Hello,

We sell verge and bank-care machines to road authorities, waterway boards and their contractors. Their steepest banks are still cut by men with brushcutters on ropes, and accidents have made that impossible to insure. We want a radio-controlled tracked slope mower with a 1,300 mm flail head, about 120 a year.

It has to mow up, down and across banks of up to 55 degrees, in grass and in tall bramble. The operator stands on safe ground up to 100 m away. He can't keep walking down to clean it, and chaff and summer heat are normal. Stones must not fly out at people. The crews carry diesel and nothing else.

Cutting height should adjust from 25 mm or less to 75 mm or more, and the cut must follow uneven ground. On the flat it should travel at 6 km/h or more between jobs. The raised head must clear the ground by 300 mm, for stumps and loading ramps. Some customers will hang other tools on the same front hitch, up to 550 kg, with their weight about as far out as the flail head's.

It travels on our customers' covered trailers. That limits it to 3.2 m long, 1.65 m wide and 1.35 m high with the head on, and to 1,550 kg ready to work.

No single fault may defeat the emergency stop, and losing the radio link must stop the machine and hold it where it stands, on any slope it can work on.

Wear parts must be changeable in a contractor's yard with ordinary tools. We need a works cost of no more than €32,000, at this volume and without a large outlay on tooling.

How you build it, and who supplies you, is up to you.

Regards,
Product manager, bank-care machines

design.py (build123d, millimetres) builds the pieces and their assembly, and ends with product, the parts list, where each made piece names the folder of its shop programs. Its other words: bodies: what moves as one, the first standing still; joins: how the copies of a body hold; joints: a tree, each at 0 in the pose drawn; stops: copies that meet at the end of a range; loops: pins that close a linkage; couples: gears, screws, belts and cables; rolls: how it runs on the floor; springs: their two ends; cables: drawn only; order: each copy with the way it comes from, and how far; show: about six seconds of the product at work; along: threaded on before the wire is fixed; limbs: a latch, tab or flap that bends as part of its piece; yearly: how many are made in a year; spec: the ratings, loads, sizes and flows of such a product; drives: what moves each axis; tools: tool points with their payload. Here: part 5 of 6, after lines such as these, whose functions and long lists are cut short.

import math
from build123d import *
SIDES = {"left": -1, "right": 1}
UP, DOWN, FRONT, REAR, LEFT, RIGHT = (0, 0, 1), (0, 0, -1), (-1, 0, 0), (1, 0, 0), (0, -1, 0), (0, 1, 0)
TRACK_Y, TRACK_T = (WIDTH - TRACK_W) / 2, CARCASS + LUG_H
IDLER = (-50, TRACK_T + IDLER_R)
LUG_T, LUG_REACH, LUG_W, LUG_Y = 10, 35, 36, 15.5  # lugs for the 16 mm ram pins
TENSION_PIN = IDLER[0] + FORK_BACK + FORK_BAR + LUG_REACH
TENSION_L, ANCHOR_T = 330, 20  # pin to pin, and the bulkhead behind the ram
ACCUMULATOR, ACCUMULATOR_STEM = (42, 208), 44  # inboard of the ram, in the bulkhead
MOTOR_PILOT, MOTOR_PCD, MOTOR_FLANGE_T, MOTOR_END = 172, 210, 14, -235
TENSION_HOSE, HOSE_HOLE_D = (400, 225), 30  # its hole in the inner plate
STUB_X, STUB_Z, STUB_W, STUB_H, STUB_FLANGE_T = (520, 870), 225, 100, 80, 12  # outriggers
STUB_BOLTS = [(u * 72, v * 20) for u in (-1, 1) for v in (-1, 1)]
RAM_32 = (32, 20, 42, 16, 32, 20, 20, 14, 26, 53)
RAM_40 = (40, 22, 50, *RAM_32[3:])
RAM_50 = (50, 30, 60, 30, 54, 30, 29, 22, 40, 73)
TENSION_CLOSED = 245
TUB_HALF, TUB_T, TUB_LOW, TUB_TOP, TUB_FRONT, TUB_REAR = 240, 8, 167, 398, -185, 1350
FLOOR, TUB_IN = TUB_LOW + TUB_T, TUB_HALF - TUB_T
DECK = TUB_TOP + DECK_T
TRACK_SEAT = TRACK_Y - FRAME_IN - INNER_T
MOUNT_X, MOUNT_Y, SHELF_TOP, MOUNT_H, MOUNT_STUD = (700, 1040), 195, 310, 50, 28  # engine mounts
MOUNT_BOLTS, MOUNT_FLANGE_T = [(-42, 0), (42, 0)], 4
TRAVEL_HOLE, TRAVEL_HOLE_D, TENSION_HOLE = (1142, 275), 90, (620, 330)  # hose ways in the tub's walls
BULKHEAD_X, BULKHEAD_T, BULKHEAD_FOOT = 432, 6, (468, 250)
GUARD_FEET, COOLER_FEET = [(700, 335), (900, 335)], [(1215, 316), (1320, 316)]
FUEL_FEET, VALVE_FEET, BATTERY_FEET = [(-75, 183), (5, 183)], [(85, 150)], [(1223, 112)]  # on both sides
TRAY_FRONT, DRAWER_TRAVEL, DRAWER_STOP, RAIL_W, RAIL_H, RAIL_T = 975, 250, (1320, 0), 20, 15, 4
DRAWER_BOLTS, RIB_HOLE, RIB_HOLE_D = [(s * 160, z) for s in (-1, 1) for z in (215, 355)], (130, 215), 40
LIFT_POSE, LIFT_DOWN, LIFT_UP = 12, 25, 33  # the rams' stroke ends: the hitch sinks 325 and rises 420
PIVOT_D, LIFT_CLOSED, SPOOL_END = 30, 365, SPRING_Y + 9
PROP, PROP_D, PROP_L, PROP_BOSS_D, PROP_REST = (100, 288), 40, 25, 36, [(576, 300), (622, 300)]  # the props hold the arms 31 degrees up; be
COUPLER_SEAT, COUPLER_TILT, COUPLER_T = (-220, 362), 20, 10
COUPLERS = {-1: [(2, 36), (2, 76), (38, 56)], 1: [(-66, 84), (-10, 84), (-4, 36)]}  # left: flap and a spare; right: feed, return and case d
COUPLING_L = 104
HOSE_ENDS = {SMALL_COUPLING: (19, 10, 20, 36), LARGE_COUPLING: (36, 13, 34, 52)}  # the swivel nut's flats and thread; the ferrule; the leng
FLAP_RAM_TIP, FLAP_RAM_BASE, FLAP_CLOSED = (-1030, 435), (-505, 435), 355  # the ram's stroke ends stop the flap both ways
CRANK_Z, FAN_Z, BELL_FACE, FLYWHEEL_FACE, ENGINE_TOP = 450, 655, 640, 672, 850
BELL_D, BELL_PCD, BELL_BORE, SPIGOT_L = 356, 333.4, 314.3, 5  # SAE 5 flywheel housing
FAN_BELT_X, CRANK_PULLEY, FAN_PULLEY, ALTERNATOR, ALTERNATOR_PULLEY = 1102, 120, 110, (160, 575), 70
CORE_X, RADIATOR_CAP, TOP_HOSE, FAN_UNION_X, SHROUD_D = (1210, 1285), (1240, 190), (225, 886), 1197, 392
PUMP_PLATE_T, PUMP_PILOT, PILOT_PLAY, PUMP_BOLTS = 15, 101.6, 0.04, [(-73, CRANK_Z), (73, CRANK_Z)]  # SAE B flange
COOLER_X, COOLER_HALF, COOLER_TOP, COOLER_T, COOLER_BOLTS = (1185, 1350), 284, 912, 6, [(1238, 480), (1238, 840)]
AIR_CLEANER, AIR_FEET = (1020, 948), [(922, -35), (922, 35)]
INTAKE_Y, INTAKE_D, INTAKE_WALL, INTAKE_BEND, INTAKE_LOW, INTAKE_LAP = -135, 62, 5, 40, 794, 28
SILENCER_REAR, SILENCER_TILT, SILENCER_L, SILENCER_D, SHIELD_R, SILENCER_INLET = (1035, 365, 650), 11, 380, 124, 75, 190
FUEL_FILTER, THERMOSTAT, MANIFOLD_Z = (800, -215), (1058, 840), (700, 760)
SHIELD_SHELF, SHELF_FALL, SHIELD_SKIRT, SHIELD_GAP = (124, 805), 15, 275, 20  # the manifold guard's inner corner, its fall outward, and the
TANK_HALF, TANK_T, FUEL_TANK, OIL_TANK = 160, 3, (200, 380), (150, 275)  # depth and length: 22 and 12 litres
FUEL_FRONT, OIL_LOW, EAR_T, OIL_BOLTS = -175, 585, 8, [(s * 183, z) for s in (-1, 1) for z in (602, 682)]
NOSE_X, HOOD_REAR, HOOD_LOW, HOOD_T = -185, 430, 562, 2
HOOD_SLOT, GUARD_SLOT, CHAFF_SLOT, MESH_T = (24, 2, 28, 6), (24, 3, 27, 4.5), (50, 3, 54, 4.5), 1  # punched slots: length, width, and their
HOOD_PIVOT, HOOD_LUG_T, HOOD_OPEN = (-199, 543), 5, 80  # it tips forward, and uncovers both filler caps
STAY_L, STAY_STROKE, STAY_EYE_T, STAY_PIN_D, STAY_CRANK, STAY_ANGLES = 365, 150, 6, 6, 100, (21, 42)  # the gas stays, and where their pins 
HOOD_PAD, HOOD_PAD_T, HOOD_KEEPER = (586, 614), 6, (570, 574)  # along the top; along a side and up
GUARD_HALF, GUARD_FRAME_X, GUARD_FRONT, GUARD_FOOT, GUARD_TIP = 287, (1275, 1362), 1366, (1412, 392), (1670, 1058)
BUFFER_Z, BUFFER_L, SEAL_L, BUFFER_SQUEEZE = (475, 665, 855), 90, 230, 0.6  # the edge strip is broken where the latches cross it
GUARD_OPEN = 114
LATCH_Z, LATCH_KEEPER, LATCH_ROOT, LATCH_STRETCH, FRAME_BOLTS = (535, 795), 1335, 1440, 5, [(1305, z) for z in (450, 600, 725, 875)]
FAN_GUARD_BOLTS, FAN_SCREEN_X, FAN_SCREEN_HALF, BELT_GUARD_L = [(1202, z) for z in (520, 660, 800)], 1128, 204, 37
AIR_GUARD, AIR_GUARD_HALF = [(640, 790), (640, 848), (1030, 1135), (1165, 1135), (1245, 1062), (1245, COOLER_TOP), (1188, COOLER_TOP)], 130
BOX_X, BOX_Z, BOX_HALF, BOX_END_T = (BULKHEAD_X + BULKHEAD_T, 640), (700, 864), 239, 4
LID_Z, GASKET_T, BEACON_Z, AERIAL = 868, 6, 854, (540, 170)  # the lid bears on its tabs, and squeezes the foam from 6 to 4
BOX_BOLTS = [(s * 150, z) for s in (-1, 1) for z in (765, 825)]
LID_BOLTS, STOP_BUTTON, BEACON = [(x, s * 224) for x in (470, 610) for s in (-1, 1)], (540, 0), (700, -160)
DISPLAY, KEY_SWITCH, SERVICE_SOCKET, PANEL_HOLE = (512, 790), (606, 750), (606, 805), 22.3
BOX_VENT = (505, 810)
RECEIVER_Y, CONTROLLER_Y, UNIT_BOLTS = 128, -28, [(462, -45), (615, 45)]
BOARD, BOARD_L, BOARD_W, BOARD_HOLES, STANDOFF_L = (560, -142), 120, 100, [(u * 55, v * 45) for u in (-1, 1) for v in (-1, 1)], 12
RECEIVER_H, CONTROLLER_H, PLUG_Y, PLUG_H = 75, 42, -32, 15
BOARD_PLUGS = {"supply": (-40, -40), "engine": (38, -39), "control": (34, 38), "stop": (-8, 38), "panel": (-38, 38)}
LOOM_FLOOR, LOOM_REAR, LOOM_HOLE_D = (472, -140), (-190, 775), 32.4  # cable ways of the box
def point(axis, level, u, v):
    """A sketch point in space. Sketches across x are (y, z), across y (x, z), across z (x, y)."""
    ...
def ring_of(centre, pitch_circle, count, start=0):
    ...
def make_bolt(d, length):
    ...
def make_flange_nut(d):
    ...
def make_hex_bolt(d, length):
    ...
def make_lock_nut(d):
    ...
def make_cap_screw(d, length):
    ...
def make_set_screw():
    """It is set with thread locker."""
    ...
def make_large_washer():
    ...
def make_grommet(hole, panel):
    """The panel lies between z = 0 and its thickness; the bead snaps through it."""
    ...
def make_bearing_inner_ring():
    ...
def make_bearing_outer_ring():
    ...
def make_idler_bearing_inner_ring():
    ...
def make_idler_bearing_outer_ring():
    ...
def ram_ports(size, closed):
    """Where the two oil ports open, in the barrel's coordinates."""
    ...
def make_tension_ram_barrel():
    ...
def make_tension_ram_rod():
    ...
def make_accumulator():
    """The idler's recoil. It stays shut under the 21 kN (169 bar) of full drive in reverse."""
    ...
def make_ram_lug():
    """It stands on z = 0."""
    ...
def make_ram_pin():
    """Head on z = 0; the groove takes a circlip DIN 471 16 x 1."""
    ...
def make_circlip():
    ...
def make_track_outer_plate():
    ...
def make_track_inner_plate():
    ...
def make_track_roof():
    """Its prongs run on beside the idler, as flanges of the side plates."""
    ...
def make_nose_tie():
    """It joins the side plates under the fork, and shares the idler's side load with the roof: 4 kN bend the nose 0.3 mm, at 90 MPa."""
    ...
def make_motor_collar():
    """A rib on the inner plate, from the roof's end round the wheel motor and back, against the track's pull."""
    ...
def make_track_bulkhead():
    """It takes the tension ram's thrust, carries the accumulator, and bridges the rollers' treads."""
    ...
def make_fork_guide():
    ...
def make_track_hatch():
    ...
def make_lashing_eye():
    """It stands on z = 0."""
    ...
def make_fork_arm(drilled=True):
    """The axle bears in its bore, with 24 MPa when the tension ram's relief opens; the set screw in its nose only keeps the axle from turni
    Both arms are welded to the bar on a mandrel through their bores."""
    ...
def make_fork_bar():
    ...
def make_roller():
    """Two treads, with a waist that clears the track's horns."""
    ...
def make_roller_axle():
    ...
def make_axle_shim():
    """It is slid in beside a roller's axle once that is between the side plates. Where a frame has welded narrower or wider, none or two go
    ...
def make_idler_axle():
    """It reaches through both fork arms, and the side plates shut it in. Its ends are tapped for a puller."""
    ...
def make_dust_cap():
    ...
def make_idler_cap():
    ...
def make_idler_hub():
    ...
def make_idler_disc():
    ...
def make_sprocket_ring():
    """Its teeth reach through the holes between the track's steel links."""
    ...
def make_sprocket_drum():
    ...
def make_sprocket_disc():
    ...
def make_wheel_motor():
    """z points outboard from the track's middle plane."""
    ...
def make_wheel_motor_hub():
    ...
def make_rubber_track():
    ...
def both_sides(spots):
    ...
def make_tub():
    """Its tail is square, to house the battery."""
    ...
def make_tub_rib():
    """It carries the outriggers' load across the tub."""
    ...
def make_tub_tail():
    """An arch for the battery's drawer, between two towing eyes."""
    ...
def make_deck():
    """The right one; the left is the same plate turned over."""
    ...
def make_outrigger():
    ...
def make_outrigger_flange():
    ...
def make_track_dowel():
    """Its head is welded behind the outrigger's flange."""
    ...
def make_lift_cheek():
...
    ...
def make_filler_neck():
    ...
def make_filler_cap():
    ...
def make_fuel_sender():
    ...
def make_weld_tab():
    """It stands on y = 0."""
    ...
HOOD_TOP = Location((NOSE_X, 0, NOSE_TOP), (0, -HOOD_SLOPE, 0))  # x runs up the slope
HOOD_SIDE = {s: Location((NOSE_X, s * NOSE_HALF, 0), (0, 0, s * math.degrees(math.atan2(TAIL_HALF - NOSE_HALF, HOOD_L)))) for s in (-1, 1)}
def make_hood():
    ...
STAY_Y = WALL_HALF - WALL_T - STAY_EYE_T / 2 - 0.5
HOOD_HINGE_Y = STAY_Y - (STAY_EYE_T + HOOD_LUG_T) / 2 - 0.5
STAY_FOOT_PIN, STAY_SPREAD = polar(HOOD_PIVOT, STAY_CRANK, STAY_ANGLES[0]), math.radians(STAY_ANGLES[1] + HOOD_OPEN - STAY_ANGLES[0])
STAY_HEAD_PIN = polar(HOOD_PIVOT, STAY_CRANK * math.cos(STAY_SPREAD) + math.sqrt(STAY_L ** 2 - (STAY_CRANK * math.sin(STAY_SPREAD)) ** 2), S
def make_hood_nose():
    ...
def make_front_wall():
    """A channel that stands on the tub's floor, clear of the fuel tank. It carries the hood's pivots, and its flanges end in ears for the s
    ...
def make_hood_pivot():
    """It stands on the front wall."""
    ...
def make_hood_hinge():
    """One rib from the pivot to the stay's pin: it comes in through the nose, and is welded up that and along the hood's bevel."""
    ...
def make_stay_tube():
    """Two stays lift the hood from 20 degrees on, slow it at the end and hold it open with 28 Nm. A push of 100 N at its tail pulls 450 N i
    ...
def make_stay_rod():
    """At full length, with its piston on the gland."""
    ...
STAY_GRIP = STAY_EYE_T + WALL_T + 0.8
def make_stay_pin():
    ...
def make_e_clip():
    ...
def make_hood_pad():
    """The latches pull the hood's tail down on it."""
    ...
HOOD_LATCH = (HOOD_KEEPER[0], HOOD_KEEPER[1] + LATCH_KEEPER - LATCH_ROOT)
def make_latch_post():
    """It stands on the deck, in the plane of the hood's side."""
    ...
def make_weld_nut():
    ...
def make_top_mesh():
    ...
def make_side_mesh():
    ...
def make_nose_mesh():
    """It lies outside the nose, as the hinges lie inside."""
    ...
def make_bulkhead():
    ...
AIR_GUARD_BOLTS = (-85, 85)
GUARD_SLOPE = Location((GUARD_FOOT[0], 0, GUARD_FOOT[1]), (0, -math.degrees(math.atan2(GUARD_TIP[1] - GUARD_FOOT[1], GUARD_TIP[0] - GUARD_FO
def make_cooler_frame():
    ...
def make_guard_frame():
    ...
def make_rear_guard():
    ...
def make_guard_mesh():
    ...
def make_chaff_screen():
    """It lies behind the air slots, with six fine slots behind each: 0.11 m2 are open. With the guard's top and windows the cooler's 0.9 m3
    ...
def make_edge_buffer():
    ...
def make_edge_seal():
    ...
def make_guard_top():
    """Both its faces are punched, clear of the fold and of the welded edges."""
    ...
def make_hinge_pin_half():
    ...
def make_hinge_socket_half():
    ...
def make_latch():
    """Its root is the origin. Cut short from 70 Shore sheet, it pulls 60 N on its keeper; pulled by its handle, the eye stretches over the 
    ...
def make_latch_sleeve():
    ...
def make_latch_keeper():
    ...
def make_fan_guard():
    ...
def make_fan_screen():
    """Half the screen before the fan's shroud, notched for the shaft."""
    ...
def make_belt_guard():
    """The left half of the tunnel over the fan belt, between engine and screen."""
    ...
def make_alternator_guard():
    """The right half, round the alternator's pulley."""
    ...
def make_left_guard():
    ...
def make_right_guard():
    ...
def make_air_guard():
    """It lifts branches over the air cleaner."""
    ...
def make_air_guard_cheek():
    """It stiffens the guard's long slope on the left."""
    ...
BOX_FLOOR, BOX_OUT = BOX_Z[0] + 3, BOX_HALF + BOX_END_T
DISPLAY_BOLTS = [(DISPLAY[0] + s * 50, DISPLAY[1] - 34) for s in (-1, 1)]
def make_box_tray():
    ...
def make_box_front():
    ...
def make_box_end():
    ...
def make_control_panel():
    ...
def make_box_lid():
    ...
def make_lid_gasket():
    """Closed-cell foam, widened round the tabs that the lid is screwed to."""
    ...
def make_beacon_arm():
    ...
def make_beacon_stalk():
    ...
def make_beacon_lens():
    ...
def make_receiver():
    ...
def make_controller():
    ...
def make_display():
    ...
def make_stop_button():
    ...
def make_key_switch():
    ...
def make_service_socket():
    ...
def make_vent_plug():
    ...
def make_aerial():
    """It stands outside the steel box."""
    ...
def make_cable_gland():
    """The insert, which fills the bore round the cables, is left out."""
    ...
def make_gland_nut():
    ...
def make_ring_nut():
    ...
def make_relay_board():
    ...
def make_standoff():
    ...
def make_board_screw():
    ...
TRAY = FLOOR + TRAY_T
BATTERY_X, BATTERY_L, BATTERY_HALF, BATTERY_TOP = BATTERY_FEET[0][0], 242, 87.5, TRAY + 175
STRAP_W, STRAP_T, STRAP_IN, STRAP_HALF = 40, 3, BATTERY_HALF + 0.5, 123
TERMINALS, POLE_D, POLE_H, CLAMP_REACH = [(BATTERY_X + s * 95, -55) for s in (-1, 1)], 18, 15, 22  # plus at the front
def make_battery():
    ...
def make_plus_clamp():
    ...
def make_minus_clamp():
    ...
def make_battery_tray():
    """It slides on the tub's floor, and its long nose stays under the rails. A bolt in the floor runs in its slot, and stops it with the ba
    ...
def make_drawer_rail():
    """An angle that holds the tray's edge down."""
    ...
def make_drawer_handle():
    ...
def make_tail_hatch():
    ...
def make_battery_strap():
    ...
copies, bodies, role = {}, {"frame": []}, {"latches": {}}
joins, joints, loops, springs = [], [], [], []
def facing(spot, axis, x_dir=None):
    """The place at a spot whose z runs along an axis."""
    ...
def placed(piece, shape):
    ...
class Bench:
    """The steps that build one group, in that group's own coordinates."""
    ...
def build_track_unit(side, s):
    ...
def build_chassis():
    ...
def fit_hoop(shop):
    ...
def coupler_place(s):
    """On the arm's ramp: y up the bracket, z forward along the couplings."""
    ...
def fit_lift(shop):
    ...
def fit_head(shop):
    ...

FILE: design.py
def fit_engine(shop):
    mounts = both_sides([(x, MOUNT_Y) for x in MOUNT_X])
    for s in (-1, 1):
        shop.put("Engine mount", [(x, s * MOUNT_Y, SHELF_TOP) for x in MOUNT_X], [(0, 0, 8), (0, -s * 20, 0), (0, 0, 500)])
    shop.bolts(8, 16, [(x + u, y, SHELF_TOP + MOUNT_FLANGE_T) for x, y in mounts for u, _ in MOUNT_BOLTS], UP)
    unit = Bench()
    role["engine"] = unit.unit([("Engine", None), ("Crankshaft", "crankshaft"), ("Fan", "fan"), ("Alternator rotor", "alternator")], (0, 0, 0), None)
    role["fan belt"] = unit.copy("Fan belt", (FAN_BELT_X, 0, 0))
    unit.step([role["fan belt"]], None, in_place="wound")
    unit.put("Pump coupling", (0, 0, 0), FRONT, "crankshaft")
    unit.on("crankshaft").bolts(8, 20, [(FLYWHEEL_FACE - 8, y, z) for y, z in COUPLING_BOLTS], FRONT)
    unit.put("Pump plate", facing((BELL_FACE, 0, CRANK_Z), FRONT), FRONT)
    unit.bolts(10, 30, [(PUMP_FACES[0], y, z) for y, z in ring_of(CRANK, BELL_PCD, 8, 22.5)], FRONT)
    for face, name in zip(PUMP_FACES, ("Travel pump", "Head pump", "Service pump")):
        unit.unit([(name, None), (f"{name} shaft", "crankshaft")], (0, 0, 0), FRONT)
        unit.bolts(12, 30, [(face - 14, y, z) for y, z in PUMP_BOLTS], FRONT)
    unit.put("Fuel filter", facing((*FUEL_FILTER, 780), DOWN), DOWN, travel=20)
    shop.take(unit, "power pack", UP, 900)
    for s in (-1, 1):
        shop.nuts(10, [(x, s * MOUNT_Y, SHELF_TOP + MOUNT_H + 12) for x in MOUNT_X], UP, via=[(0, 0, 67), (0, s * 500, 0)])
    shop.joint("crankshaft", "frame", (BELL_FACE, *CRANK), REAR)
    shop.joint("fan", "frame", (FAN_BELT_X, 0, FAN_Z), REAR)
    shop.joint("alternator", "frame", (FAN_BELT_X, *ALTERNATOR), REAR)

    for piece, s in (("Left guard", -1), ("Right guard", 1)):
        shop.put(piece, (0, 0, 0), UP)
        shop.bolts(8, 16, [(x, s * y, DECK + 3) for x, y in GUARD_FEET], UP)

    pack = Bench()
    pack.put("Cooler frame", (0, 0, 0))
    pack.put("Cooler", (0, 0, 0), DOWN)
    for s in (-1, 1):
        pack.bolts(8, 16, [(x, s * COOLER_HALF, z) for x, z in COOLER_BOLTS], (0, s, 0))
    shop.take(pack, "cooling pack", REAR)
    shop.bolts(10, 20, [(x, y, DECK + COOLER_T) for x, y in both_sides(COOLER_FEET)], UP)
    for s in (-1, 1):
        guard = Bench()
        side = guard.put("Fan guard", (0, s * (COOLER_HALF + 1), 0))
        screen = guard.put("Fan screen", Location((FAN_SCREEN_X, 0, FAN_Z), (0, 0, 90 - 90 * s)), (0, -s, 0), weld=side)
        guard.put("Alternator guard" if s > 0 else "Belt guard", (FAN_SCREEN_X - 1 - BELT_GUARD_L / 2, 0, 0), FRONT, weld=screen)
        shop.take(guard, f"fan guard {s + 2}", [(0, s * 100, 0), (0, 0, 35), (0, s * 400, 0)])
        shop.bolts(6, 10, [(x, s * (COOLER_HALF + 2), z) for x, z in FAN_GUARD_BOLTS], (0, s, 0))

    exhaust = shop.on(at=SILENCER)
    exhaust.put("Silencer", (0, 0, 0), LEFT)
    exhaust.bolts(8, 20, [(x, INLET_REACH - 8, z) for x, z in INLET_BOLTS], LEFT)
    exhaust.put("Heat shield", (0, 0, 0), (0, -1, 1))
    exhaust.bolts(6, 12, [(x, 0, SHIELD_R + 1.5) for x in SHIELD_BOLTS], UP)
    shop.put("Guard spacer", GUARD_SEATS, UP)
    shop.put("Manifold guard", (0, 0, 0), [(0, 5, 5), (0, 0, 500)])
    for seat in GUARD_SEATS:
        shop.on(at=seat).bolts(8, 35, [(0, 0, SHIELD_GAP + 2)], UP)
    intake, (x, z) = Bench(), AIR_CLEANER
    elbow = intake.put("Intake elbow", (0, 0, 0))
    intake.put("Hose clip", (x, INTAKE_Y, INTAKE_LOW + INTAKE_LAP / 2), DOWN, clamp=elbow)
    intake.put("Hose clip", facing((x, INTAKE_Y + INTAKE_BEND + INTAKE_LAP / 2, z), RIGHT), RIGHT, clamp=elbow)
    intake.put("Air cleaner", (0, 0, 0), RIGHT, press=elbow)
    shop.take(intake, "air intake", UP)
    shop.bolts(8, 20, [(x, y, ENGINE_TOP + 8) for x, y in AIR_FEET], UP)


def build_tank(at, name, neck, ears, baffles=()):
    """neck, ears and baffles are places in the tank's coordinates."""
    tank = Bench(at=at)
    shell = tank.put(f"{name} tank shell", (0, 0, 0))
    for baffle in baffles:
        tank.put("Tank baffle", baffle, REAR, weld=shell)
    closure = tank.put(f"{name} tank closure", (0, 0, 0), REAR, weld=shell)
    tank.put("Filler neck", neck, tuple(neck.z_axis.direction), weld=closure)
    for s, ear in zip((-1, 1), ears):
        tank.put("Tank ear", ear, (0, s, 0), weld=shell)
    return tank, closure, lambda: tank.put("Filler cap", neck * Pos(0, 0, NECK_L), tuple(neck.z_axis.direction))


FUEL_PLACE, OIL_PLACE = Pos(FUEL_FRONT, 0, FLOOR), Location((BULKHEAD_X, 0, OIL_LOW), (0, -90, 0))


def fit_tub(shop):
    for s in (-1, 1):
        for (x, z), hole in ((TRAVEL_HOLE, TRAVEL_HOLE_D), (TENSION_HOLE, HOSE_HOLE_D)):
            shop.grommet(hole, TUB_T, (x, s * TUB_HALF, z), (0, -s, 0))
        for x in STUB_X:
            shop.grommet(RIB_HOLE_D, 10, (x - 5, s * RIB_HOLE[0], RIB_HOLE[1]), REAR)
    shop.put("Valve block", (0, 0, 0), UP)
    shop.bolts(8, 20, [(x, y, FLOOR + VALVE_FOOT_T) for x, y in both_sides(VALVE_FEET)], UP)
    shop.put("Oil filter", (VALVE_X, 85, VALVE_TOP), UP)
    deep, long = FUEL_TANK
    middle = (FUEL_FEET[0][0] + FUEL_FEET[1][0]) / 2 - FUEL_FRONT
    tank, closure, cap = build_tank(FUEL_PLACE, "Fuel", Pos(*FUEL_NECK, long), [Location((middle, s * TANK_HALF, 0), (0, 0, 90 - 90 * s)) for s in (-1, 1)])
    tank.put("Dip pipe", (*DIP, 0), UP, weld=closure)
    tank.put("Fuel union", (*DIP, long), UP, weld=closure)
    tank.put("Fuel union", facing((deep, *FUEL_RETURN), REAR), REAR, weld=closure)
    tank.put("Filler neck", (*FUEL_SENDER, long), UP, weld=closure)
    tank.put("Fuel sender", (*FUEL_SENDER, long + NECK_L), UP)
    cap()
    shop.take(tank, "fuel tank", UP)
    shop.bolts(8, 16, [(x, y, FLOOR + EAR_T) for x, y in both_sides(FUEL_FEET)], UP)
    shop.put("Lift prop", [(*spot, DECK) for spot in PROP_REST], UP)
    shop.bolts(12, 50, [(*spot, DECK + PROP_L) for spot in PROP_REST], UP)


def fit_battery(shop):
    drawer = Bench()
    tray = drawer.put("Battery tray", (0, 0, FLOOR))
    hatch = drawer.put("Tail hatch", (0, 0, 0), REAR, weld=tray)
    drawer.put("Drawer handle", facing((TUB_REAR, 0, 250), REAR), REAR, weld=hatch)
    drawer.put("Battery stop", (BATTERY_X - BATTERY_L / 2 - 3.3, 0, TRAY), UP, weld=tray)
    battery = drawer.put("Battery", (0, 0, 0), UP)
    drawer.put("Battery strap", (BATTERY_X, 0, 0), UP)
    drawer.bolts(8, 12, [(x, y, TRAY + STRAP_T) for x, y in both_sides(BATTERY_FEET)], UP)
    for piece, spot in zip(("Plus clamp", "Minus clamp"), TERMINALS):
        drawer.put(piece, (*spot, BATTERY_TOP), UP, clamp=battery)
    shop.take(drawer, "battery drawer", REAR)
    shop.bolts(8, 16, [(TUB_REAR, y, z) for y, z in DRAWER_BOLTS], REAR)
    shop.bolts(8, 16, [(*DRAWER_STOP, TUB_LOW)], DOWN)


def panel_fit(bench, piece, spot, out, thick, nut="Ring nut"):
    bench.put(piece, facing(spot, out), out)
    inward = tuple(-Vector(out))
    bench.put(nut, facing(Vector(spot) - Vector(out) * thick, inward), inward, travel=42)


def fit_bulkhead(shop):
    box = Bench()
    tray = box.put("Box tray", (0, 0, 0))
    front = box.put("Box front", (BOX_X[0], 0, 0), UP, weld=tray)
    for piece, s in (("Control panel", -1), ("Box end", 1)):
        end = box.put(piece, (0, s * (BOX_HALF + BOX_END_T / 2), 0), (0, s, 0), weld=[tray, front])
        box.put("Weld tab", [Location((x, s * BOX_HALF, LID_Z), (0, 0, 90 + 90 * s)) for x, y in LID_BOLTS if y * s > 0], UP, weld=end)
    box.put("Beacon arm", (*BEACON, BEACON_Z), REAR, weld=tray)
    for spot, out in (((*LOOM_FLOOR, BOX_Z[0]), DOWN), ((BOX_X[1], *LOOM_REAR), REAR)):
        panel_fit(box, "Cable gland", spot, out, 3, "Gland nut")
    posts = [(BOARD[0] + u, BOARD[1] + v) for u, v in BOARD_HOLES]
    box.put("Standoff", [(x, y, BOX_Z[0]) for x, y in posts], DOWN, press=tray)
    box.put("Relay board", (*BOARD, BOX_Z[0] + STANDOFF_L), UP)
    box.put("Board screw", [(x, y, BOX_Z[0] + STANDOFF_L + 1.6) for x, y in posts], UP)
    for piece, y in (("Receiver", RECEIVER_Y), ("Controller", CONTROLLER_Y)):
        box.put(piece, (0, y, BOX_FLOOR), UP)
        box.through(6, 20, [(x, y + v, BOX_FLOOR + 6) for x, v in UNIT_BOLTS], UP, 9)
    box.put("Display", (DISPLAY[0], -BOX_OUT, DISPLAY[1]), LEFT)
    box.bolts(6, 12, [(x, -BOX_HALF, z) for x, z in DISPLAY_BOLTS], RIGHT, via=[(0, 30, 0), (0, 0, 200)])
    for piece, (x, z) in (("Key switch", KEY_SWITCH), ("Service socket", SERVICE_SOCKET)):
        panel_fit(box, piece, (x, -BOX_OUT, z), LEFT, BOX_END_T)
    panel_fit(box, "Vent plug", point("y", BOX_OUT, *BOX_VENT), RIGHT, BOX_END_T)

    wall = Bench()
    role["hood pad"] = wall.put("Hood pad", HOOD_TOP * Pos(0, 0, -HOOD_T), UP, glue=wall.put("Bulkhead", (0, 0, 0)))
    wall.take(box, "electrics box", REAR)
    wall.through(8, 20, [(BULKHEAD_X, y, z) for y, z in BOX_BOLTS], FRONT, BULKHEAD_T + 3)
    deep, long = OIL_TANK
    middle = (OIL_BOLTS[0][1] + OIL_BOLTS[1][1]) / 2 - OIL_LOW
    ears = [Location((middle, s * TANK_HALF, 0), (0, 0, 90 - 90 * s)) for s in (-1, 1)]
    tank, closure, cap = build_tank(OIL_PLACE, "Oil", facing((deep, *OIL_NECK), REAR), ears, [Pos(0, BAFFLE_Y, 0)])
    tank.put("Suction pipe", (*OIL_SOCKETS[0], 0), UP, weld=closure)
    tank.put("Oil union", [(*spot, long) for spot in OIL_SOCKETS], UP, weld=closure)
    tank.put("Oil window", (*OIL_WINDOW, long), UP, weld=closure)
    cap()
    wall.take(tank, "oil tank", FRONT)
    wall.through(8, 25, [(BULKHEAD_X - EAR_T, y, z) for y, z in OIL_BOLTS], FRONT, BULKHEAD_T + EAR_T)
    shop.take(wall, "bulkhead", UP)
    for s in (-1, 1):
        shop.bolts(10, 20, [(BULKHEAD_FOOT[0], s * BULKHEAD_FOOT[1], DECK + BULKHEAD_T)], UP, via=[(0, 0, 20), (0, s * 500, 0)])


def fit_covers(shop):
    guard = Bench()
    guard.put("Air guard cheek", (0, 8 - AIR_GUARD_HALF, 0), LEFT, weld=guard.put("Air guard", (0, 0, 0)))
    shop.take(guard, "air guard", UP)
    shop.through(8, 20, [(BOX_X[1] + 4, y, 808) for y in AIR_GUARD_BOLTS], REAR, 7)
    shop.bolts(6, 10, [(1203, y, COOLER_TOP + 4) for y in AIR_GUARD_BOLTS], UP)
    lid = Bench()
    lid.put("Lid gasket", (0, 0, LID_Z), DOWN, glue=lid.put("Box lid", (0, 0, 0)))
    for piece, spot in (("Stop button", STOP_BUTTON), ("Aerial", AERIAL)):
        panel_fit(lid, piece, (*spot, LID_Z + 2), UP, 2)
    shop.take(lid, "box lid", UP)
    shop.bolts(6, 12, [(x, y, LID_Z + 2) for x, y in LID_BOLTS], UP)
    shop.unit([("Beacon stalk", None), ("Beacon lens", None)], (*BEACON, BEACON_Z), UP)


def pin_stay(bench, spot, s, seat, way):
    """A stay's pin, whose head bears inboard at y = seat, and its clip."""
    pin = facing(point("y", s * seat, *spot), (0, -s, 0), UP)
    bench.put("Stay pin", pin, way, travel=20)
    bench.put("E-clip", pin * Pos(0, 0, -STAY_GRIP - 0.725), DOWN, travel=15)


def fit_hood(shop):
    hood, (x, z) = Bench("hood"), HOOD_PIVOT
    skin = role["hood"] = hood.put("Hood", (0, 0, 0))
    nose = hood.put("Hood nose", (NOSE_X, 0, 0), FRONT, weld=skin)
    hood.put("Hood hinge", [(0, s * HOOD_HINGE_Y, 0) for s in (-1, 1)], DOWN, weld=[nose, skin])
    for s, at in HOOD_SIDE.items():
        hood.on(at=at).put("Weld nut", facing((HOOD_KEEPER[0], -s * HOOD_T, HOOD_KEEPER[1]), (0, -s, 0)), (0, -s, 0), travel=20, weld=skin)
    hood.put("Nose mesh", (NOSE_X - HOOD_T - MESH_T / 2, 0, 0), FRONT, glue=nose)
    hood.put("Top mesh", HOOD_TOP * Pos(0, 0, -HOOD_T - MESH_T / 2), (1, 0, -1), glue=skin)
    for s, at in HOOD_SIDE.items():
        hood.put("Side mesh", at * Pos(0, -s * (HOOD_T + MESH_T / 2), 0), [(0, -s * 6, 0), (0, 0, -400)], glue=skin)
    for side, s in SIDES.items():
        head, foot = (point("y", s * STAY_Y, *p) for p in (STAY_HEAD_PIN, STAY_FOOT_PIN))
        way, tube, rod = (foot - head).normalized(), f"{side} stay tube", f"{side} stay rod"
        stay = Location(Plane(head, x_dir=way, z_dir=way.cross(Vector(RIGHT))))
        role[side, "stay"] = [hood.copy("Stay tube", stay, tube), hood.copy("Stay rod", stay * Pos((foot - head).length - STAY_L, 0, 0), rod)]
        hood.step(role[side, "stay"], tuple(way))
        pin_stay(hood, STAY_HEAD_PIN, s, HOOD_HINGE_Y - HOOD_LUG_T / 2, (0, -s, 0))
        hood.joint(tube, "hood", head, RIGHT)
        hood.joint(rod, tube, head, way, "slide")
        loops.append({"between": [rod, "frame"], "at": list(foot), "axis": list(RIGHT)})
    shop.take(hood, "hood", UP)
    for side, s in SIDES.items():
        out, flank, (u, v) = (0, s, 0), shop.on(at=HOOD_SIDE[s]), HOOD_LATCH
        shop.through(8, 25, [(x, s * (HOOD_HINGE_Y + HOOD_LUG_T / 2), z)], out, 2 * HOOD_LUG_T + 0.75, "Hex bolt", "Lock nut")
        pin_stay(shop, STAY_FOOT_PIN, s, STAY_Y - STAY_EYE_T / 2, [(0, -s * 20, 0), (170, 0, 0), (0, 0, -40), (0, s * 400, 0)])
        latch = role["latches"][f"{side} hood latch"] = flank.put("Latch", facing((u, 0, v), (s, 0, 0), DOWN), out, travel=60)
        flank.put("Latch sleeve", facing((u, 0, v), out), out, travel=30)
        flank.bolts(6, 20, [(u, s * 10, v)], out)
        keeper = flank.put("Latch keeper", facing((u, 0, HOOD_KEEPER[1]), out), out, "hood", travel=24)
    shop.joint("hood", "frame", (x, 0, z), LEFT, range=[0, HOOD_OPEN], after={"lift": -LIFT_POSE, **{f"{side} hood latch": 20 for side in SIDES}}, holds_by=[latch, keeper])


def fit_rear_guard(shop):
    pivot = ((GUARD_FRAME_X[1] + GUARD_FRONT) / 2, -GUARD_HALF - 7.76)
    gate = Bench()
    frame = role["guard frame"] = gate.put("Guard frame", (0, 0, 0))
    door = Bench("rear guard")
    sheet = door.put("Rear guard", (0, 0, 0))
    door.put("Chaff screen", GUARD_SLOPE * Pos(0, 0, 2 + MESH_T / 2), FRONT, glue=sheet)
    door.put("Guard top", (0, 0, 0), UP, weld=sheet)
    for s in (-1, 1):
        door.put("Guard mesh", (0, s * (GUARD_HALF - 2 - MESH_T / 2), 0), [(0, -s * 20, 0), (-52, 0, -135), (-400, 0, 0)], glue=sheet)
    role["buffers"] = [door.put(piece, (GUARD_FRONT, GUARD_HALF - 1, z), FRONT, glue=sheet) for piece, z in zip(("Edge buffer", "Edge seal", "Edge buffer"), BUFFER_Z)]
    latches = door.put("Latch", [(LATCH_ROOT, GUARD_HALF, z) for z in LATCH_Z], RIGHT)
    role["latches"].update(zip(("lower latch", "upper latch"), latches))
    door.put("Latch sleeve", [facing((LATCH_ROOT, GUARD_HALF, z), RIGHT) for z in LATCH_Z], RIGHT)
    door.through(6, 20, [(LATCH_ROOT, GUARD_HALF + 10, z) for z in LATCH_Z], RIGHT, 12, via=[(0, -20, 0), (-200, 0, 0)])
    for z, way in zip(LATCH_Z, (UP, DOWN)):  # the pins face each other, so that the guard can't jump off
        halves = gate.unit([("Hinge pin half", None), ("Hinge socket half", "rear guard")], facing((*pivot, z), way), LEFT)
        joins.extend([[halves[0], frame, "weld"], [halves[1], sheet, "weld"]])
    gate.take(door, "rear guard", REAR)
    shop.take(gate, "radiator guard", UP, 900)
    for s in (-1, 1):
        shop.bolts(6, 12, [(x, s * GUARD_HALF, z) for x, z in FRAME_BOLTS], (0, s, 0))
    keepers = shop.put("Latch keeper", [facing((LATCH_KEEPER, GUARD_HALF, z), RIGHT) for z in LATCH_Z], RIGHT, travel=24)
    shop.joint("rear guard", "frame", (*pivot, LATCH_Z[0]), DOWN, range=[0, GUARD_OPEN], after={"lower latch": 20, "upper latch": 20}, holds_by=[latches[1], keepers[1]])


# ---------------------------------------------------------------- Hoses and looms


def run(d, *corners, finish="black rubber", sweep=6):
    """A hose or cable through corners (x, y, z) on the frame or (x, y, z, body), each rounded with a radius of up to sweep diameters.
    Ring lugs, plugs, clips and the end fittings, but for those on the quick couplings, aren't drawn."""
    spots, on = [Vector(*c[:3]) for c in corners], [c[3] if len(c) > 3 else "frame" for c in corners]
    ways = [(b - a).normalized() for a, b in zip(spots, spots[1:])]
    halves = [0, *(math.tan(math.radians(u.get_angle(v)) / 2) for u, v in zip(ways, ways[1:])), 0]
    room = [(b - a).length / max(s + t, 1e-6) for a, b, s, t in zip(spots, spots[1:], halves, halves[1:])]
    stations = [(on[0], spots[0], ways[0])]
    for k in range(1, len(ways)):
        reach = halves[k] * min(sweep * d, room[k - 1], room[k])
        stations += [(on[k], spots[k] - ways[k - 1] * reach, ways[k - 1]), (on[k], spots[k] + ways[k] * reach, ways[k])]
    stations.append((on[-1], spots[-1], ways[-1]))
    kept = stations[:1] + [a for a, b in zip(stations[1:], stations[2:]) if min((a[1] - c[1]).length for c in (b, stations[0])) > d / 2] + stations[-1:]
    return {"d": d, "finish": finish, "through": [[body, [round(v, 1) for v in p], [round(v, 3) for v in way]] for body, p, way in kept]}


def sleeve(d, radius, ways, part):
    """The fabric sleeve over a part of hoses that run side by side."""
    middle = [(*(sum(c[i] for c in alike) / len(alike) for i in range(3)), *alike[0][3:]) for alike in zip(*ways)]
    line = run(d, *middle, sweep=radius / d)
    return {**line, "through": line["through"][part]}


def riding(body, place, *spots):
    """Corners that move with a body, given in a place's coordinates."""
    return [(*(place * Pos(*p)).position, body) for p in spots]


def coupling_end(s, k, way, lead):
    """The mouth of a hose end on a quick coupling of the lift arm, and a corner in line with it. way: 1 toward the head, -1 toward the carrier."""
    size = coupling_size(s, k)
    mouth = COUPLER_T / 2 + (COUPLING_L if way > 0 else -size[3]) + way * HOSE_ENDS[size][3]
    return riding("lift", LIFTED * coupler_place(s), *[(*COUPLERS[s][k], mouth + way * n) for n in (0, lead)])

def track_hoses(s):
    """Two main lines, the brake line and the case drain of a wheel motor, and the line to its tension ram, with a branch to the accumulator."""
    (x, z), (rib, low) = TRAVEL_HOLE, RIB_HOLE
    motor, tension_port = s * (TRACK_Y + MOTOR_END), (TENSION_PIN + TENSION_L - ram_ports(RAM_40, TENSION_CLOSED)[0][0], s * TRACK_Y)
    stem = (TENSION_PIN + TENSION_L + LUG_REACH + ANCHOR_T - ACCUMULATOR_STEM, s * (TRACK_Y - ACCUMULATOR[0]), ACCUMULATOR[1])
    first = PUMP_FACES[0] - (50 if s < 0 else 150)
    return [
        *[run(20, (port, s * PORT_HALF, CRANK_Z), (port, s * lane, CRANK_Z), (port, s * lane, z + 6), (x + u, s * lane, z + 6), (x + u, motor, z + 6), sweep=3.2) for port, lane, u in ((first, 145, 17), (first - 50, 170, -17))],
        *[run(10, (VALVE_X + 40, s * (rib + v - 18), low), (400, s * (rib + v - 18), low), (470, s * (rib + v), low), (940, s * (rib + v), low), (x - v, s * (rib + v), z - 27), (x - v, motor, z - 27)) for v in (-6, 6)],
        run(10, (VALVE_X + 30, s * 130, 215), (VALVE_X + 30, s * 205, 215), (260, s * 205, TENSION_HOLE[1]), (TENSION_HOLE[0], s * 205, TENSION_HOLE[1]), (TENSION_HOLE[0], s * 380, TENSION_HOLE[1]),
            (TENSION_HOSE[0], s * 380, 300), (TENSION_HOSE[0], s * 380, TENSION_HOSE[1]), (TENSION_HOSE[0], s * 470, TENSION_HOSE[1]), (*tension_port, 240), (*tension_port, IDLER[1] + 35), sweep=3.1),
        run(10, stem, (stem[0] - 20, *stem[1:]), (tension_port[0] + 6, s * (TRACK_Y - 8), stem[2]), sweep=3.1)]


def lift_hoses(side, s):
    (rear, _, top), (front, _, _) = ram_ports(RAM_50, LIFT_CLOSED)
    on_ram = lambda *spots: riding(f"{side} ram barrel", role[side, "ram place"], *spots)
    return [run(12, *on_ram((rear, 0, top), (rear, 0, top + 50)), (330, s * 190, 480), (250, s * 180, 262), (VALVE_X + 30, s * 180, 262), (VALVE_X + 30, s * 130, 262)),
            run(12, *on_ram((front, 0, top), (front, 0, top + 40), (120, 0, top + 40)), (265, s * 210, 462), (190, s * 210, 300), (VALVE_X, s * 210, 262), (VALVE_X, s * 130, 262))]


def tool_hoses():
    """Feed, return and case drain: from the head pump, in a loop that rises and sinks with the arm beside the hood, through the right couplings to the head motor."""
    carrier, head, sizes = [], [], (25, 25, 16)
    for k, port in enumerate(MOTOR_PORTS):
        x, z, y, inner, up = (280, 330, 305)[k], CRANK_Z + (0, 0, 45)[k], (320, 294, 307)[k], 26 * (k == 1), 18 * (k == 2)
        loop = [(180 + inner + up, y, 500 + up, "lift"), (180 + up, y, 645 + up, "lift"), (40 - up, y, 645 + up, "lift")]
        carrier.append([(x, PORT_HALF, z), (x, 130 + inner, z), (190 + inner + up, 150 + inner, 470 + 1.5 * up), *loop, *coupling_end(1, k, -1, 85)[::-1]])
        mouth = riding("head", LIFTED * role["motor place"], *[(*port[:2], port[2] - n) for n in (110 + 25 * k, 0)])
        head.append([*coupling_end(1, k, 1, 60 + up), *riding("head", LIFTED, (-500 - 15 * k, 345 - 1.5 * inner, 600 + up)), *mouth])
    return [*[run(d, *way, sweep=4) for d, way in zip(sizes, carrier)], *[run(d, *way) for d, way in zip(sizes, head)], sleeve(62, 100, carrier, slice(-6, -2)), sleeve(80, 150, head, slice(-4, -1))]


def flap_hoses():
    """From the valve block through the left couplings to the flap ram."""
    lines, carrier = [], []
    for k, (x, _, top) in enumerate(ram_ports(RAM_32, FLAP_CLOSED)):
        port, y = VALVE_X - 30 * k, -180 - 22 * k
        carrier.append([(port, -130, 215), (port, y - 12, 215), (110, y + 10, 440), (165, y - 80, 520, "lift"), (135, y - 85, 610, "lift"), (30, y - 80, 610, "lift"), *coupling_end(-1, 1 - k, -1, 60)[::-1]])
        lines.append(run(10, *carrier[k]))
        on_ram = [(x - 50, 20, top + 75), (x, 0, top + 75), (x, 0, top)] if k == 0 else [(20, 50, top + 40), (x, 0, top + 40), (x, 0, top)]
        lines.append(run(10, *coupling_end(-1, 1 - k, 1, 85 + 30 * k), *riding("head", LIFTED, (-400 - 25 * k, -90 - 20 * k, 590)), *riding("flap ram barrel", LIFTED * role["flap ram place"], *on_ram), sweep=9))
    return lines + [sleeve(34, 60, carrier, slice(-6, -2))]


def service_hoses():
    """Oil runs from the tank through the gear pump, valves and filter to the pumps' charge ports, and from their common case through the cooler
    back to the tank. Then the line that reverses the fan, fuel and coolant."""
    union = lambda place, size, spot, way, lead: [tuple((place * Pos(Vector(spot) + Vector(way) * (size[3] + n))).position) for n in (0, lead)]
    suction, back = (union(OIL_PLACE, OIL_UNION, (*p, OIL_TANK[1]), UP, lead) for p, lead in zip(OIL_SOCKETS, (76, 64)))
    feed, leak_off = union(FUEL_PLACE, FUEL_UNION, (*DIP, FUEL_TANK[1]), UP, 45), union(FUEL_PLACE, FUEL_UNION, (FUEL_TANK[0], *FUEL_RETURN), REAR, 45)
    lane, core, pump = DECK + 21, CORE_X[0], PUMP_FACES[3]
    return [run(25, *suction, (suction[1][0], 0, CRANK_Z), (pump, 0, CRANK_Z)),
            run(12, (pump + 40, -PORT_HALF, CRANK_Z), (pump + 40, -125, CRANK_Z), (VALVE_X + 55, -125, 400), (VALVE_X - 30, -170, 330), (VALVE_X - 30, -180, 262), (VALVE_X - 30, -130, 262)),
            *[run(12, (VALVE_X + 40, y, 250), (x, y, 250), (x, y, CRANK_Z - 70)) for x, y in ((320, 0), (440, -28), (480, 28))],  # two charge lines and the block's drain
            run(16, (590, PORT_HALF, 490), (590, 215, 490), (680, 215, lane), (core, 215, lane)),
            run(16, (core, -215, lane), (640, -215, lane), (560, -215, 520), (200, -150, 565), (back[1][0], -100, 565), (back[1][0] - 4, 0, 690), (back[1][0] - 4, back[1][1], back[1][2]), back[0]),
            run(8, (VALVE_X + 40, 90, 265), (380, 90, 265), (400, 192, lane - 6), (1140, 192, lane - 6), (FAN_UNION_X, 110, lane - 6), (FAN_UNION_X, 0, lane - 6), (FAN_UNION_X, 0, FAN_Z - 13), sweep=3.1),
            run(8, *feed, (20, -140, 600), (110, -160, 545), (200, -150, 545), (400, -215, 535), (620, -235, 545), (660, -262, 690), (700, FUEL_FILTER[1], 792), (FUEL_FILTER[0] - 35, FUEL_FILTER[1], 792)),
            run(8, (FUEL_FILTER[0] + 35, FUEL_FILTER[1], 792), (885, FUEL_FILTER[1], 792), (885, FUEL_FILTER[1], 690), (915, -180, 680), (915, -180, 640)),
            run(8, (900, -180, 625), (680, -225, 625), (600, -185, 555), (200, -115, 550), *leak_off[::-1]),
            run(28, (1165, *TOP_HOSE), (1104, *TOP_HOSE), (THERMOSTAT[0], 190, THERMOSTAT[1]), (THERMOSTAT[0], 100, THERMOSTAT[1])),
            run(28, (1140, -238, 470), (1000, -238, 470), (1000, -150, 470))]


def looms():
    (bx, bz), (fx, fy), (ry, rz) = (BOX_X[1], BOX_Z[0]), LOOM_FLOOR, LOOM_REAR
    plus, minus = ((x, y - CLAMP_REACH, BATTERY_TOP + 9) for x, y in TERMINALS)
    slack = lambda x, y, low, front: [(x, *plus[1:]), (x, y, plus[2]), (x, y, low), (front, y, low)]  # a loop that lets the drawer out
    front_stud, rear_stud = ((x, -MOUNT_Y, SHELF_TOP + MOUNT_H + MOUNT_STUD) for x in MOUNT_X)
    board = lambda plug, u, lead: [(BOARD[0] + BOARD_PLUGS[plug][0] + u, BOARD[1] + BOARD_PLUGS[plug][1], bz + STANDOFF_L + 12 + n) for n in (0, lead)]
    unit = lambda y, high, x, lead: [(x, y + PLUG_Y, BOX_FLOOR + high + PLUG_H + n) for n in (0, lead)]
    controller, receiver = lambda x, lead: unit(CONTROLLER_Y, CONTROLLER_H, x, lead), lambda x, lead: unit(RECEIVER_Y, RECEIVER_H, x, lead)
    panel = lambda spot, deep, lead: [(spot[0], deep - BOX_OUT + n, spot[1]) for n in (0, lead)]
    splice, starter = (fx, fy + 5, 640), 722
    feed = lambda n: [*[(x + n, y, z + n) for x, y, z in ((1040, -132, 260), (1000, -134, 318), (590, -134, 318), (465, -115, 330), (465, -125, 420))],
                      *[(fx + 2 + n, fy - 8, z) for z in (480, 640, 762 - n)], *board("supply", -n, 38 - n)[::-1]]
    servos, sender = [(x, s) for x in SERVO_X for s in (-1, 1)], tuple((FUEL_PLACE * Pos(*FUEL_SENDER, FUEL_TANK[1] + NECK_L + 20)).position)
    return [
        run(10, *slack(plus[0] + 12, -109, 196, 1070), (1070, -109, 290), (1070, -150, 328), (600, -150, 328), (600, -180, 440), (630, -175, 560), (starter, -175, 560), finish="red plastic"),
        run(10, minus, (minus[0], -109, minus[2]), (minus[0], -109, 250), (1200, -109, 230), (1180, -150, 340), (1100, -195, 430), (*rear_stud[:2], 430), rear_stud),  # earth lead
        run(8, front_stud, (*front_stud[:2], 418), (MOUNT_X[0] + 12, -180, 470), (GUARD_FEET[0][0], -GUARD_FEET[0][1], 470), (GUARD_FEET[0][0], -GUARD_FEET[0][1], DECK + 11)),  # earth strap
        run(6, (960, 160, 575), (690, 160, 575), (690, 100, 660), (680, -130, 660), (680, -140, 585), (starter, -140, 585), finish="red plastic"),  # charge lead
        run(4, *slack(plus[0] - 10, -102, 215, 1040), *feed(0), finish="red plastic"),  # the board's supply and return
        run(4, (minus[0] - 10, *minus[1:]), (minus[0] - 10, -96, minus[2]), (plus[0] - 16, -96, minus[2] + 5), (plus[0] - 16, -96, 209), (1034, -96, 209), *feed(-4)),
        run(10, *controller(512, 40), (fx, fy + 45, 800), (fx, fy + 5, 790), splice),
        *[run(5, splice, (fx, fy + 5, 560), *[(x + 20, -110, 566), (x, 115, 566)] * (s > 0), (x, s * 115, SERVO_Z), (x, s * 85, SERVO_Z)) for x, s in servos],
        *[run(5, splice, (fx, fy + 5, 560), (240, -135 + 4 * k, 500), (VALVE_X + 20, -105 + 4 * k, 420), (x, y, 385), (x, y, VALVE_TOP + 60)) for k, (x, y) in enumerate(VALVE_COILS)],
        run(5, splice, (fx, fy + 5, 560), (140, -130, 560), (20, -100, 655), (*sender[:2], 655), sender),
        run(10, *board("engine", -8, 20), (588, ry, rz), (bx + 55, ry, rz), (705, -180, 690), (820, -150, 660), (860, -150, 622), (900, -150, 622)),
        run(5, *board("engine", 4, 20), (602, ry, rz + 9), (bx + 38, ry, rz + 9), (*BEACON, rz + 12), (*BEACON, BEACON_Z - 14)),
        run(5, *controller(570, 25), (595, -130, rz + 10), (605, ry + 9, rz), (bx + 55, ry + 9, rz), (705, -168, 695), (820, -134, 660), (860, -130, 622), (900, -130, 622)),  # sensors and throttle
        run(8, *board("control", -4, 75), *controller(526, 41)[::-1]),
        run(6, *controller(540, 30), (585, 0, 810), (575, 60, 835), *receiver(560, 35)[::-1]),
        run(6, *controller(552, 60), (DISPLAY[0], -150, 820), *panel((DISPLAY[0], DISPLAY[1] + 25), 24, 30)[::-1]),
        run(6, *receiver(570, 45), (600, -60, 835), *panel(SERVICE_SOCKET, 40, 60)[::-1]),
        run(6, *board("panel", 4, 45), (KEY_SWITCH[0], -145, 775), *panel(KEY_SWITCH, 40, 35)[::-1]),
        run(5, *board("stop", -4, 60), (STOP_BUTTON[0] - 4, -30, 790), (STOP_BUTTON[0] - 4, 0, 790), (STOP_BUTTON[0] - 4, 0, LID_Z - 38)),  # the stop loop: board, button, receiver, board
        run(5, (STOP_BUTTON[0] + 4, 0, LID_Z - 38), (STOP_BUTTON[0] + 4, 0, 795), (538, 45, 795), (528, 60, 830), *receiver(526, 37)[::-1]),
        run(5, *receiver(515, 40), (500, -20, 830), *board("stop", 4, 100)[::-1]),
        run(3, *receiver(538, 40), (538, 130, 833), (540, 135, 795), (*AERIAL, 795), (*AERIAL, LID_Z - 38))]


shop = build_chassis()
fit_lift(shop)
for side, s in SIDES.items():
    shop.take(build_track_unit(side, s), f"{side} track frame", (0, s, 0))
    shop.bolts(12, 25, [(x + u, s * (TRACK_SEAT - STUB_FLANGE_T), STUB_Z + v) for x in STUB_X for u, v in STUB_BOLTS], (0, -s, 0))
fit_tub(shop)
fit_engine(shop)
fit_bulkhead(shop)
fit_covers(shop)
fit_hood(shop)
fit_rear_guard(shop)
fit_battery(shop)
fit_hoop(shop)
for side, s in SIDES.items():
    role[side, "track"] = shop.copy("Rubber track", (0, s * TRACK_Y, 0))
    shop.step([role[side, "track"]], None, in_place="wound")
fit_head(shop)


if __name__ == "__main__":
    assembly = Compound(children=[
        *placed("Tub", make_tub()),  # Tub
        *placed("Tub rib", make_tub_rib()),  # Tub rib
        *placed("Tub tail", make_tub_tail()),  # Tub tail
        *placed("Front wall", make_front_wall()),  # Front wall
        *placed("Drawer rail", make_drawer_rail()),  # Drawer rail
        *placed("Engine shelf", make_engine_shelf()),  # Engine shelf
        *placed("Prop boss", make_prop_boss()),  # Prop boss
        *placed("Outrigger", make_outrigger()),  # Outrigger
        *placed("Lift cheek", make_lift_cheek()),  # Lift cheek
        *placed("Outrigger flange", make_outrigger_flange()),  # Outrigger flange
        *placed("Track dowel", make_track_dowel()),  # Track dowel
        *placed("Deck", make_deck()),  # Deck
        *placed("Latch post", make_latch_post()),  # Latch post
        *placed("Lift beam", make_lift_beam()),  # Lift beam
        *placed("Beam back", make_beam_back()),  # Beam back
        *placed("Roll boss", make_roll_boss()),  # Roll boss
        *placed("Spring post", make_spring_post()),  # Spring post
        *placed("Lift arm", make_lift_arm()),  # Lift arm
        *placed("Arm boss", make_arm_boss()),  # Arm boss
        *placed("Ram stud", make_ram_stud()),  # Ram stud
        *placed("Coupler bracket", make_coupler_bracket()),  # Coupler bracket
        *placed("Rotor coupler bracket", make_rotor_coupler_bracket()),  # Rotor coupler bracket
        *placed("Roll bush", make_roll_bush()),  # Roll bush
        *placed("Lift bush", make_lift_bush()),  # Lift bush
        *placed("Quick coupling", make_quick_coupling()),  # Quick coupling
        *placed("Bulkhead nut", make_bulkhead_nut()),  # Bulkhead nut
        *placed("Rotor coupling", make_rotor_coupling()),  # Rotor coupling
        *placed("Rotor bulkhead nut", make_rotor_bulkhead_nut()),  # Rotor bulkhead nut
        *placed("Hose end", make_hose_end()),  # Hose end
        *placed("Rotor hose end", make_rotor_hose_end()),  # Rotor hose end
        *placed("Blanking cap", make_blanking_cap()),  # Blanking cap
        *placed("Lift pin", make_lift_pin()),  # Lift pin
        *placed("Lift ram barrel", make_lift_ram_barrel()),  # Lift ram barrel
        *placed("Lift ram rod", make_lift_ram_rod()),  # Lift ram rod
        *placed("Inner spacer", make_inner_spacer()),  # Inner spacer
        *placed("Outer spacer", make_outer_spacer()),  # Outer spacer
        *placed("Ram base pin", make_ram_base_pin()),  # Ram base pin
        *placed("Bolt M12x25", make_bolt(12, 25)),  # Bolt M12x25
        *placed("Spring spool", make_spring_spool()),  # Spring spool
        *placed("Bolt M12x80", make_bolt(12, 80)),  # Bolt M12x80
        *placed("Chain link", make_chain_link()),  # Chain link
        *placed("Lift spring", make_lift_spring()),  # Lift spring
        *placed("Track inner plate", make_track_inner_plate()),  # Track inner plate
        *placed("Fork guide", make_fork_guide()),  # Fork guide
        *placed("Track bulkhead", make_track_bulkhead()),  # Track bulkhead
        *placed("Ram lug", make_ram_lug()),  # Ram lug
        *placed("Track outer plate", make_track_outer_plate()),  # Track outer plate
        *placed("Track roof", make_track_roof()),  # Track roof
        *placed("Nose tie", make_nose_tie()),  # Nose tie
        *placed("Motor collar", make_motor_collar()),  # Motor collar
        *placed("Accumulator", make_accumulator()),  # Accumulator
        *placed("Fork bar", make_fork_bar()),  # Fork bar
        *placed("Fork arm", make_fork_arm()),  # Fork arm
        *placed("Idler hub", make_idler_hub()),  # Idler hub
        *placed("Idler disc", make_idler_disc()),  # Idler disc
        *placed("Idler axle", make_idler_axle()),  # Idler axle
        *placed("Set screw", make_set_screw()),  # Set screw
        *placed("Bearing inner ring", make_bearing_inner_ring()),  # Bearing inner ring
        *placed("Bearing outer ring", make_bearing_outer_ring()),  # Bearing outer ring
        *placed("Dust cap", make_dust_cap()),  # Dust cap
        *placed("Idler bearing inner ring", make_idler_bearing_inner_ring()),  # Idler bearing inner ring
        *placed("Idler bearing outer ring", make_idler_bearing_outer_ring()),  # Idler bearing outer ring
        *placed("Idler cap", make_idler_cap()),  # Idler cap
        *placed("Tension ram barrel", make_tension_ram_barrel()),  # Tension ram barrel
        *placed("Tension ram rod", make_tension_ram_rod()),  # Tension ram rod
        *placed("Ram pin", make_ram_pin()),  # Ram pin
        *placed("Circlip", make_circlip()),  # Circlip
        *placed("Grommet 30x12", make_grommet(30, 12)),  # Grommet 30x12
        *placed("Track hatch", make_track_hatch()),  # Track hatch
        *placed("Lashing eye", make_lashing_eye()),  # Lashing eye
        *placed("Bolt M6x12", make_bolt(6, 12)),  # Bolt M6x12
        *placed("Sprocket drum", make_sprocket_drum()),  # Sprocket drum
        *placed("Sprocket ring", make_sprocket_ring()),  # Sprocket ring
        *placed("Sprocket disc", make_sprocket_disc()),  # Sprocket disc
        *placed("Wheel motor", make_wheel_motor()),  # Wheel motor
        *placed("Wheel motor hub", make_wheel_motor_hub()),  # Wheel motor hub
        *placed("Cap screw M12x30", make_cap_screw(12, 30)),  # Cap screw M12x30
        *placed("Bolt M16x30", make_bolt(16, 30)),  # Bolt M16x30
        *placed("Roller", make_roller()),  # Roller
        *placed("Roller axle", make_roller_axle()),  # Roller axle
        *placed("Axle shim", make_axle_shim()),  # Axle shim
        *placed("Large washer", make_large_washer()),  # Large washer
        *placed("Bolt M12x30", make_bolt(12, 30)),  # Bolt M12x30
        *placed("Grommet 90x8", make_grommet(90, 8)),  # Grommet 90x8
        *placed("Grommet 30x8", make_grommet(30, 8)),  # Grommet 30x8
        *placed("Grommet 40x10", make_grommet(40, 10)),  # Grommet 40x10
        *placed("Valve block", make_valve_block()),  # Valve block
        *placed("Bolt M8x20", make_bolt(8, 20)),  # Bolt M8x20
        *placed("Oil filter", make_oil_filter()),  # Oil filter
        *placed("Fuel tank shell", make_fuel_tank_shell()),  # Fuel tank shell
        *placed("Fuel tank closure", make_fuel_tank_closure()),  # Fuel tank closure
        *placed("Filler neck", make_filler_neck()),  # Filler neck
        *placed("Tank ear", make_tank_ear()),  # Tank ear
        *placed("Dip pipe", make_dip_pipe()),  # Dip pipe
        *placed("Fuel union", make_fuel_union()),  # Fuel union
        *placed("Fuel sender", make_fuel_sender()),  # Fuel sender
        *placed("Hood pivot", make_hood_pivot()),  # Hood pivot
        *placed("Weld tab", make_weld_tab()),  # Weld tab
        *placed("Filler cap", make_filler_cap()),  # Filler cap
        *placed("Bolt M8x16", make_bolt(8, 16)),  # Bolt M8x16
        *placed("Lift prop", make_lift_prop()),  # Lift prop
        *placed("Bolt M12x50", make_bolt(12, 50)),  # Bolt M12x50
        *placed("Engine mount", make_engine_mount()),  # Engine mount
        *placed("Flange nut M10", make_flange_nut(10)),  # Flange nut M10
        *placed("Engine", make_engine()),  # Engine
        *placed("Crankshaft", make_crankshaft()),  # Crankshaft
        *placed("Fan", make_fan()),  # Fan
        *placed("Alternator rotor", make_alternator_rotor()),  # Alternator rotor
        *placed("Fan belt", make_fan_belt()),  # Fan belt
        *placed("Pump coupling", make_pump_coupling()),  # Pump coupling
        *placed("Pump plate", make_pump_plate()),  # Pump plate
        *placed("Bolt M10x30", make_bolt(10, 30)),  # Bolt M10x30
        *placed("Travel pump", make_travel_pump()),  # Travel pump
        *placed("Travel pump shaft", make_travel_pump_shaft()),  # Travel pump shaft
        *placed("Head pump", make_head_pump()),  # Head pump
        *placed("Head pump shaft", make_head_pump_shaft()),  # Head pump shaft
        *placed("Service pump", make_service_pump()),  # Service pump
        *placed("Service pump shaft", make_service_pump_shaft()),  # Service pump shaft
        *placed("Fuel filter", make_fuel_filter()),  # Fuel filter
        *placed("Left guard", make_left_guard()),  # Left guard
        *placed("Right guard", make_right_guard()),  # Right guard
        *placed("Cooler frame", make_cooler_frame()),  # Cooler frame
        *placed("Cooler", make_cooler()),  # Cooler
        *placed("Bolt M10x20", make_bolt(10, 20)),  # Bolt M10x20
        *placed("Fan guard", make_fan_guard()),  # Fan guard
        *placed("Fan screen", make_fan_screen()),  # Fan screen
        *placed("Belt guard", make_belt_guard()),  # Belt guard
        *placed("Alternator guard", make_alternator_guard()),  # Alternator guard
        *placed("Bolt M6x10", make_bolt(6, 10)),  # Bolt M6x10
        *placed("Silencer", make_silencer()),  # Silencer
        *placed("Heat shield", make_heat_shield()),  # Heat shield
        *placed("Manifold guard", make_manifold_guard()),  # Manifold guard
        *placed("Guard spacer", make_guard_spacer()),  # Guard spacer
        *placed("Bolt M8x35", make_bolt(8, 35)),  # Bolt M8x35
        *placed("Intake elbow", make_intake_elbow()),  # Intake elbow
        *placed("Hose clip", make_hose_clip()),  # Hose clip
        *placed("Air cleaner", make_air_cleaner()),  # Air cleaner
        *placed("Box tray", make_box_tray()),  # Box tray
        *placed("Box front", make_box_front()),  # Box front
        *placed("Control panel", make_control_panel()),  # Control panel
        *placed("Box end", make_box_end()),  # Box end
        *placed("Beacon arm", make_beacon_arm()),  # Beacon arm
        *placed("Cable gland", make_cable_gland()),  # Cable gland
        *placed("Gland nut", make_gland_nut()),  # Gland nut
        *placed("Standoff", make_standoff()),  # Standoff
        *placed("Relay board", make_relay_board()),  # Relay board
        *placed("Board screw", make_board_screw()),  # Board screw
        *placed("Receiver", make_receiver()),  # Receiver
        *placed("Bolt M6x20", make_bolt(6, 20)),  # Bolt M6x20
        *placed("Flange nut M6", make_flange_nut(6)),  # Flange nut M6
        *placed("Controller", make_controller()),  # Controller
        *placed("Display", make_display()),  # Display
        *placed("Key switch", make_key_switch()),  # Key switch
        *placed("Ring nut", make_ring_nut()),  # Ring nut
        *placed("Service socket", make_service_socket()),  # Service socket
        *placed("Vent plug", make_vent_plug()),  # Vent plug
        *placed("Bulkhead", make_bulkhead()),  # Bulkhead
        *placed("Flange nut M8", make_flange_nut(8)),  # Flange nut M8
        *placed("Oil tank shell", make_oil_tank_shell()),  # Oil tank shell
        *placed("Oil tank closure", make_oil_tank_closure()),  # Oil tank closure
        *placed("Tank baffle", make_tank_baffle()),  # Tank baffle
        *placed("Suction pipe", make_suction_pipe()),  # Suction pipe
        *placed("Oil union", make_oil_union()),  # Oil union
        *placed("Oil window", make_oil_window()),  # Oil window
        *placed("Bolt M8x25", make_bolt(8, 25)),  # Bolt M8x25
        *placed("Air guard", make_air_guard()),  # Air guard
        *placed("Air guard cheek", make_air_guard_cheek()),  # Air guard cheek
        *placed("Box lid", make_box_lid()),  # Box lid
        *placed("Lid gasket", make_lid_gasket()),  # Lid gasket
        *placed("Stop button", make_stop_button()),  # Stop button
        *placed("Aerial", make_aerial()),  # Aerial
        *placed("Beacon stalk", make_beacon_stalk()),  # Beacon stalk
        *placed("Beacon lens", make_beacon_lens()),  # Beacon lens
        *placed("Hood", make_hood()),  # Hood
        *placed("Hood nose", make_hood_nose()),  # Hood nose
        *placed("Hood hinge", make_hood_hinge()),  # Hood hinge
        *placed("Stay tube", make_stay_tube()),  # Stay tube
        *placed("Stay rod", make_stay_rod()),  # Stay rod
        *placed("Stay pin", make_stay_pin()),  # Stay pin
        *placed("E-clip", make_e_clip()),  # E-clip
        *placed("Weld nut", make_weld_nut()),  # Weld nut
        *placed("Hood pad", make_hood_pad()),  # Hood pad
        *placed("Nose mesh", make_nose_mesh()),  # Nose mesh
        *placed("Top mesh", make_top_mesh()),  # Top mesh
        *placed("Side mesh", make_side_mesh()),  # Side mesh
        *placed("Guard frame", make_guard_frame()),  # Guard frame
        *placed("Rear guard", make_rear_guard()),  # Rear guard
        *placed("Guard top", make_guard_top()),  # Guard top
        *placed("Guard mesh", make_guard_mesh()),  # Guard mesh
        *placed("Chaff screen", make_chaff_screen()),  # Chaff screen
        *placed("Edge buffer", make_edge_buffer()),  # Edge buffer
        *placed("Edge seal", make_edge_seal()),  # Edge seal
        *placed("Latch", make_latch()),  # Latch
        *placed("Latch sleeve", make_latch_sleeve()),  # Latch sleeve
        *placed("Hinge pin half", make_hinge_pin_half()),  # Hinge pin half
        *placed("Hinge socket half", make_hinge_socket_half()),  # Hinge socket half
        *placed("Latch keeper", make_latch_keeper()),  # Latch keeper
        *placed("Battery tray", make_battery_tray()),  # Battery tray
        *placed("Tail hatch", make_tail_hatch()),  # Tail hatch
        *placed("Drawer handle", make_drawer_handle()),  # Drawer handle
        *placed("Battery stop", make_battery_stop()),  # Battery stop
        *placed("Battery", make_battery()),  # Battery
        *placed("Battery strap", make_battery_strap()),  # Battery strap
        *placed("Bolt M8x12", make_bolt(8, 12)),  # Bolt M8x12
        *placed("Plus clamp", make_plus_clamp()),  # Plus clamp
        *placed("Minus clamp", make_minus_clamp()),  # Minus clamp
        *placed("Hoop sole", make_hoop_sole()),  # Hoop sole
        *placed("Hoop cheek", make_hoop_cheek()),  # Hoop cheek
        *placed("Hoop stay", make_hoop_stay()),  # Hoop stay
        *placed("Lifting ring", make_lifting_ring()),  # Lifting ring
        *placed("Hoop", make_hoop()),  # Hoop
        *placed("Hoop sleeve", make_hoop_sleeve()),  # Hoop sleeve
        *placed("Hex bolt M16x80", make_hex_bolt(16, 80)),  # Hex bolt M16x80
        *placed("Hex bolt M8x25", make_hex_bolt(8, 25)),  # Hex bolt M8x25
        *placed("Lock nut M16", make_lock_nut(16)),  # Lock nut M16
        *placed("Rubber track", make_rubber_track()),  # Rubber track
        *placed("Head shell", make_head_shell()),  # Head shell
        *placed("Inner shell", make_inner_shell()),  # Inner shell
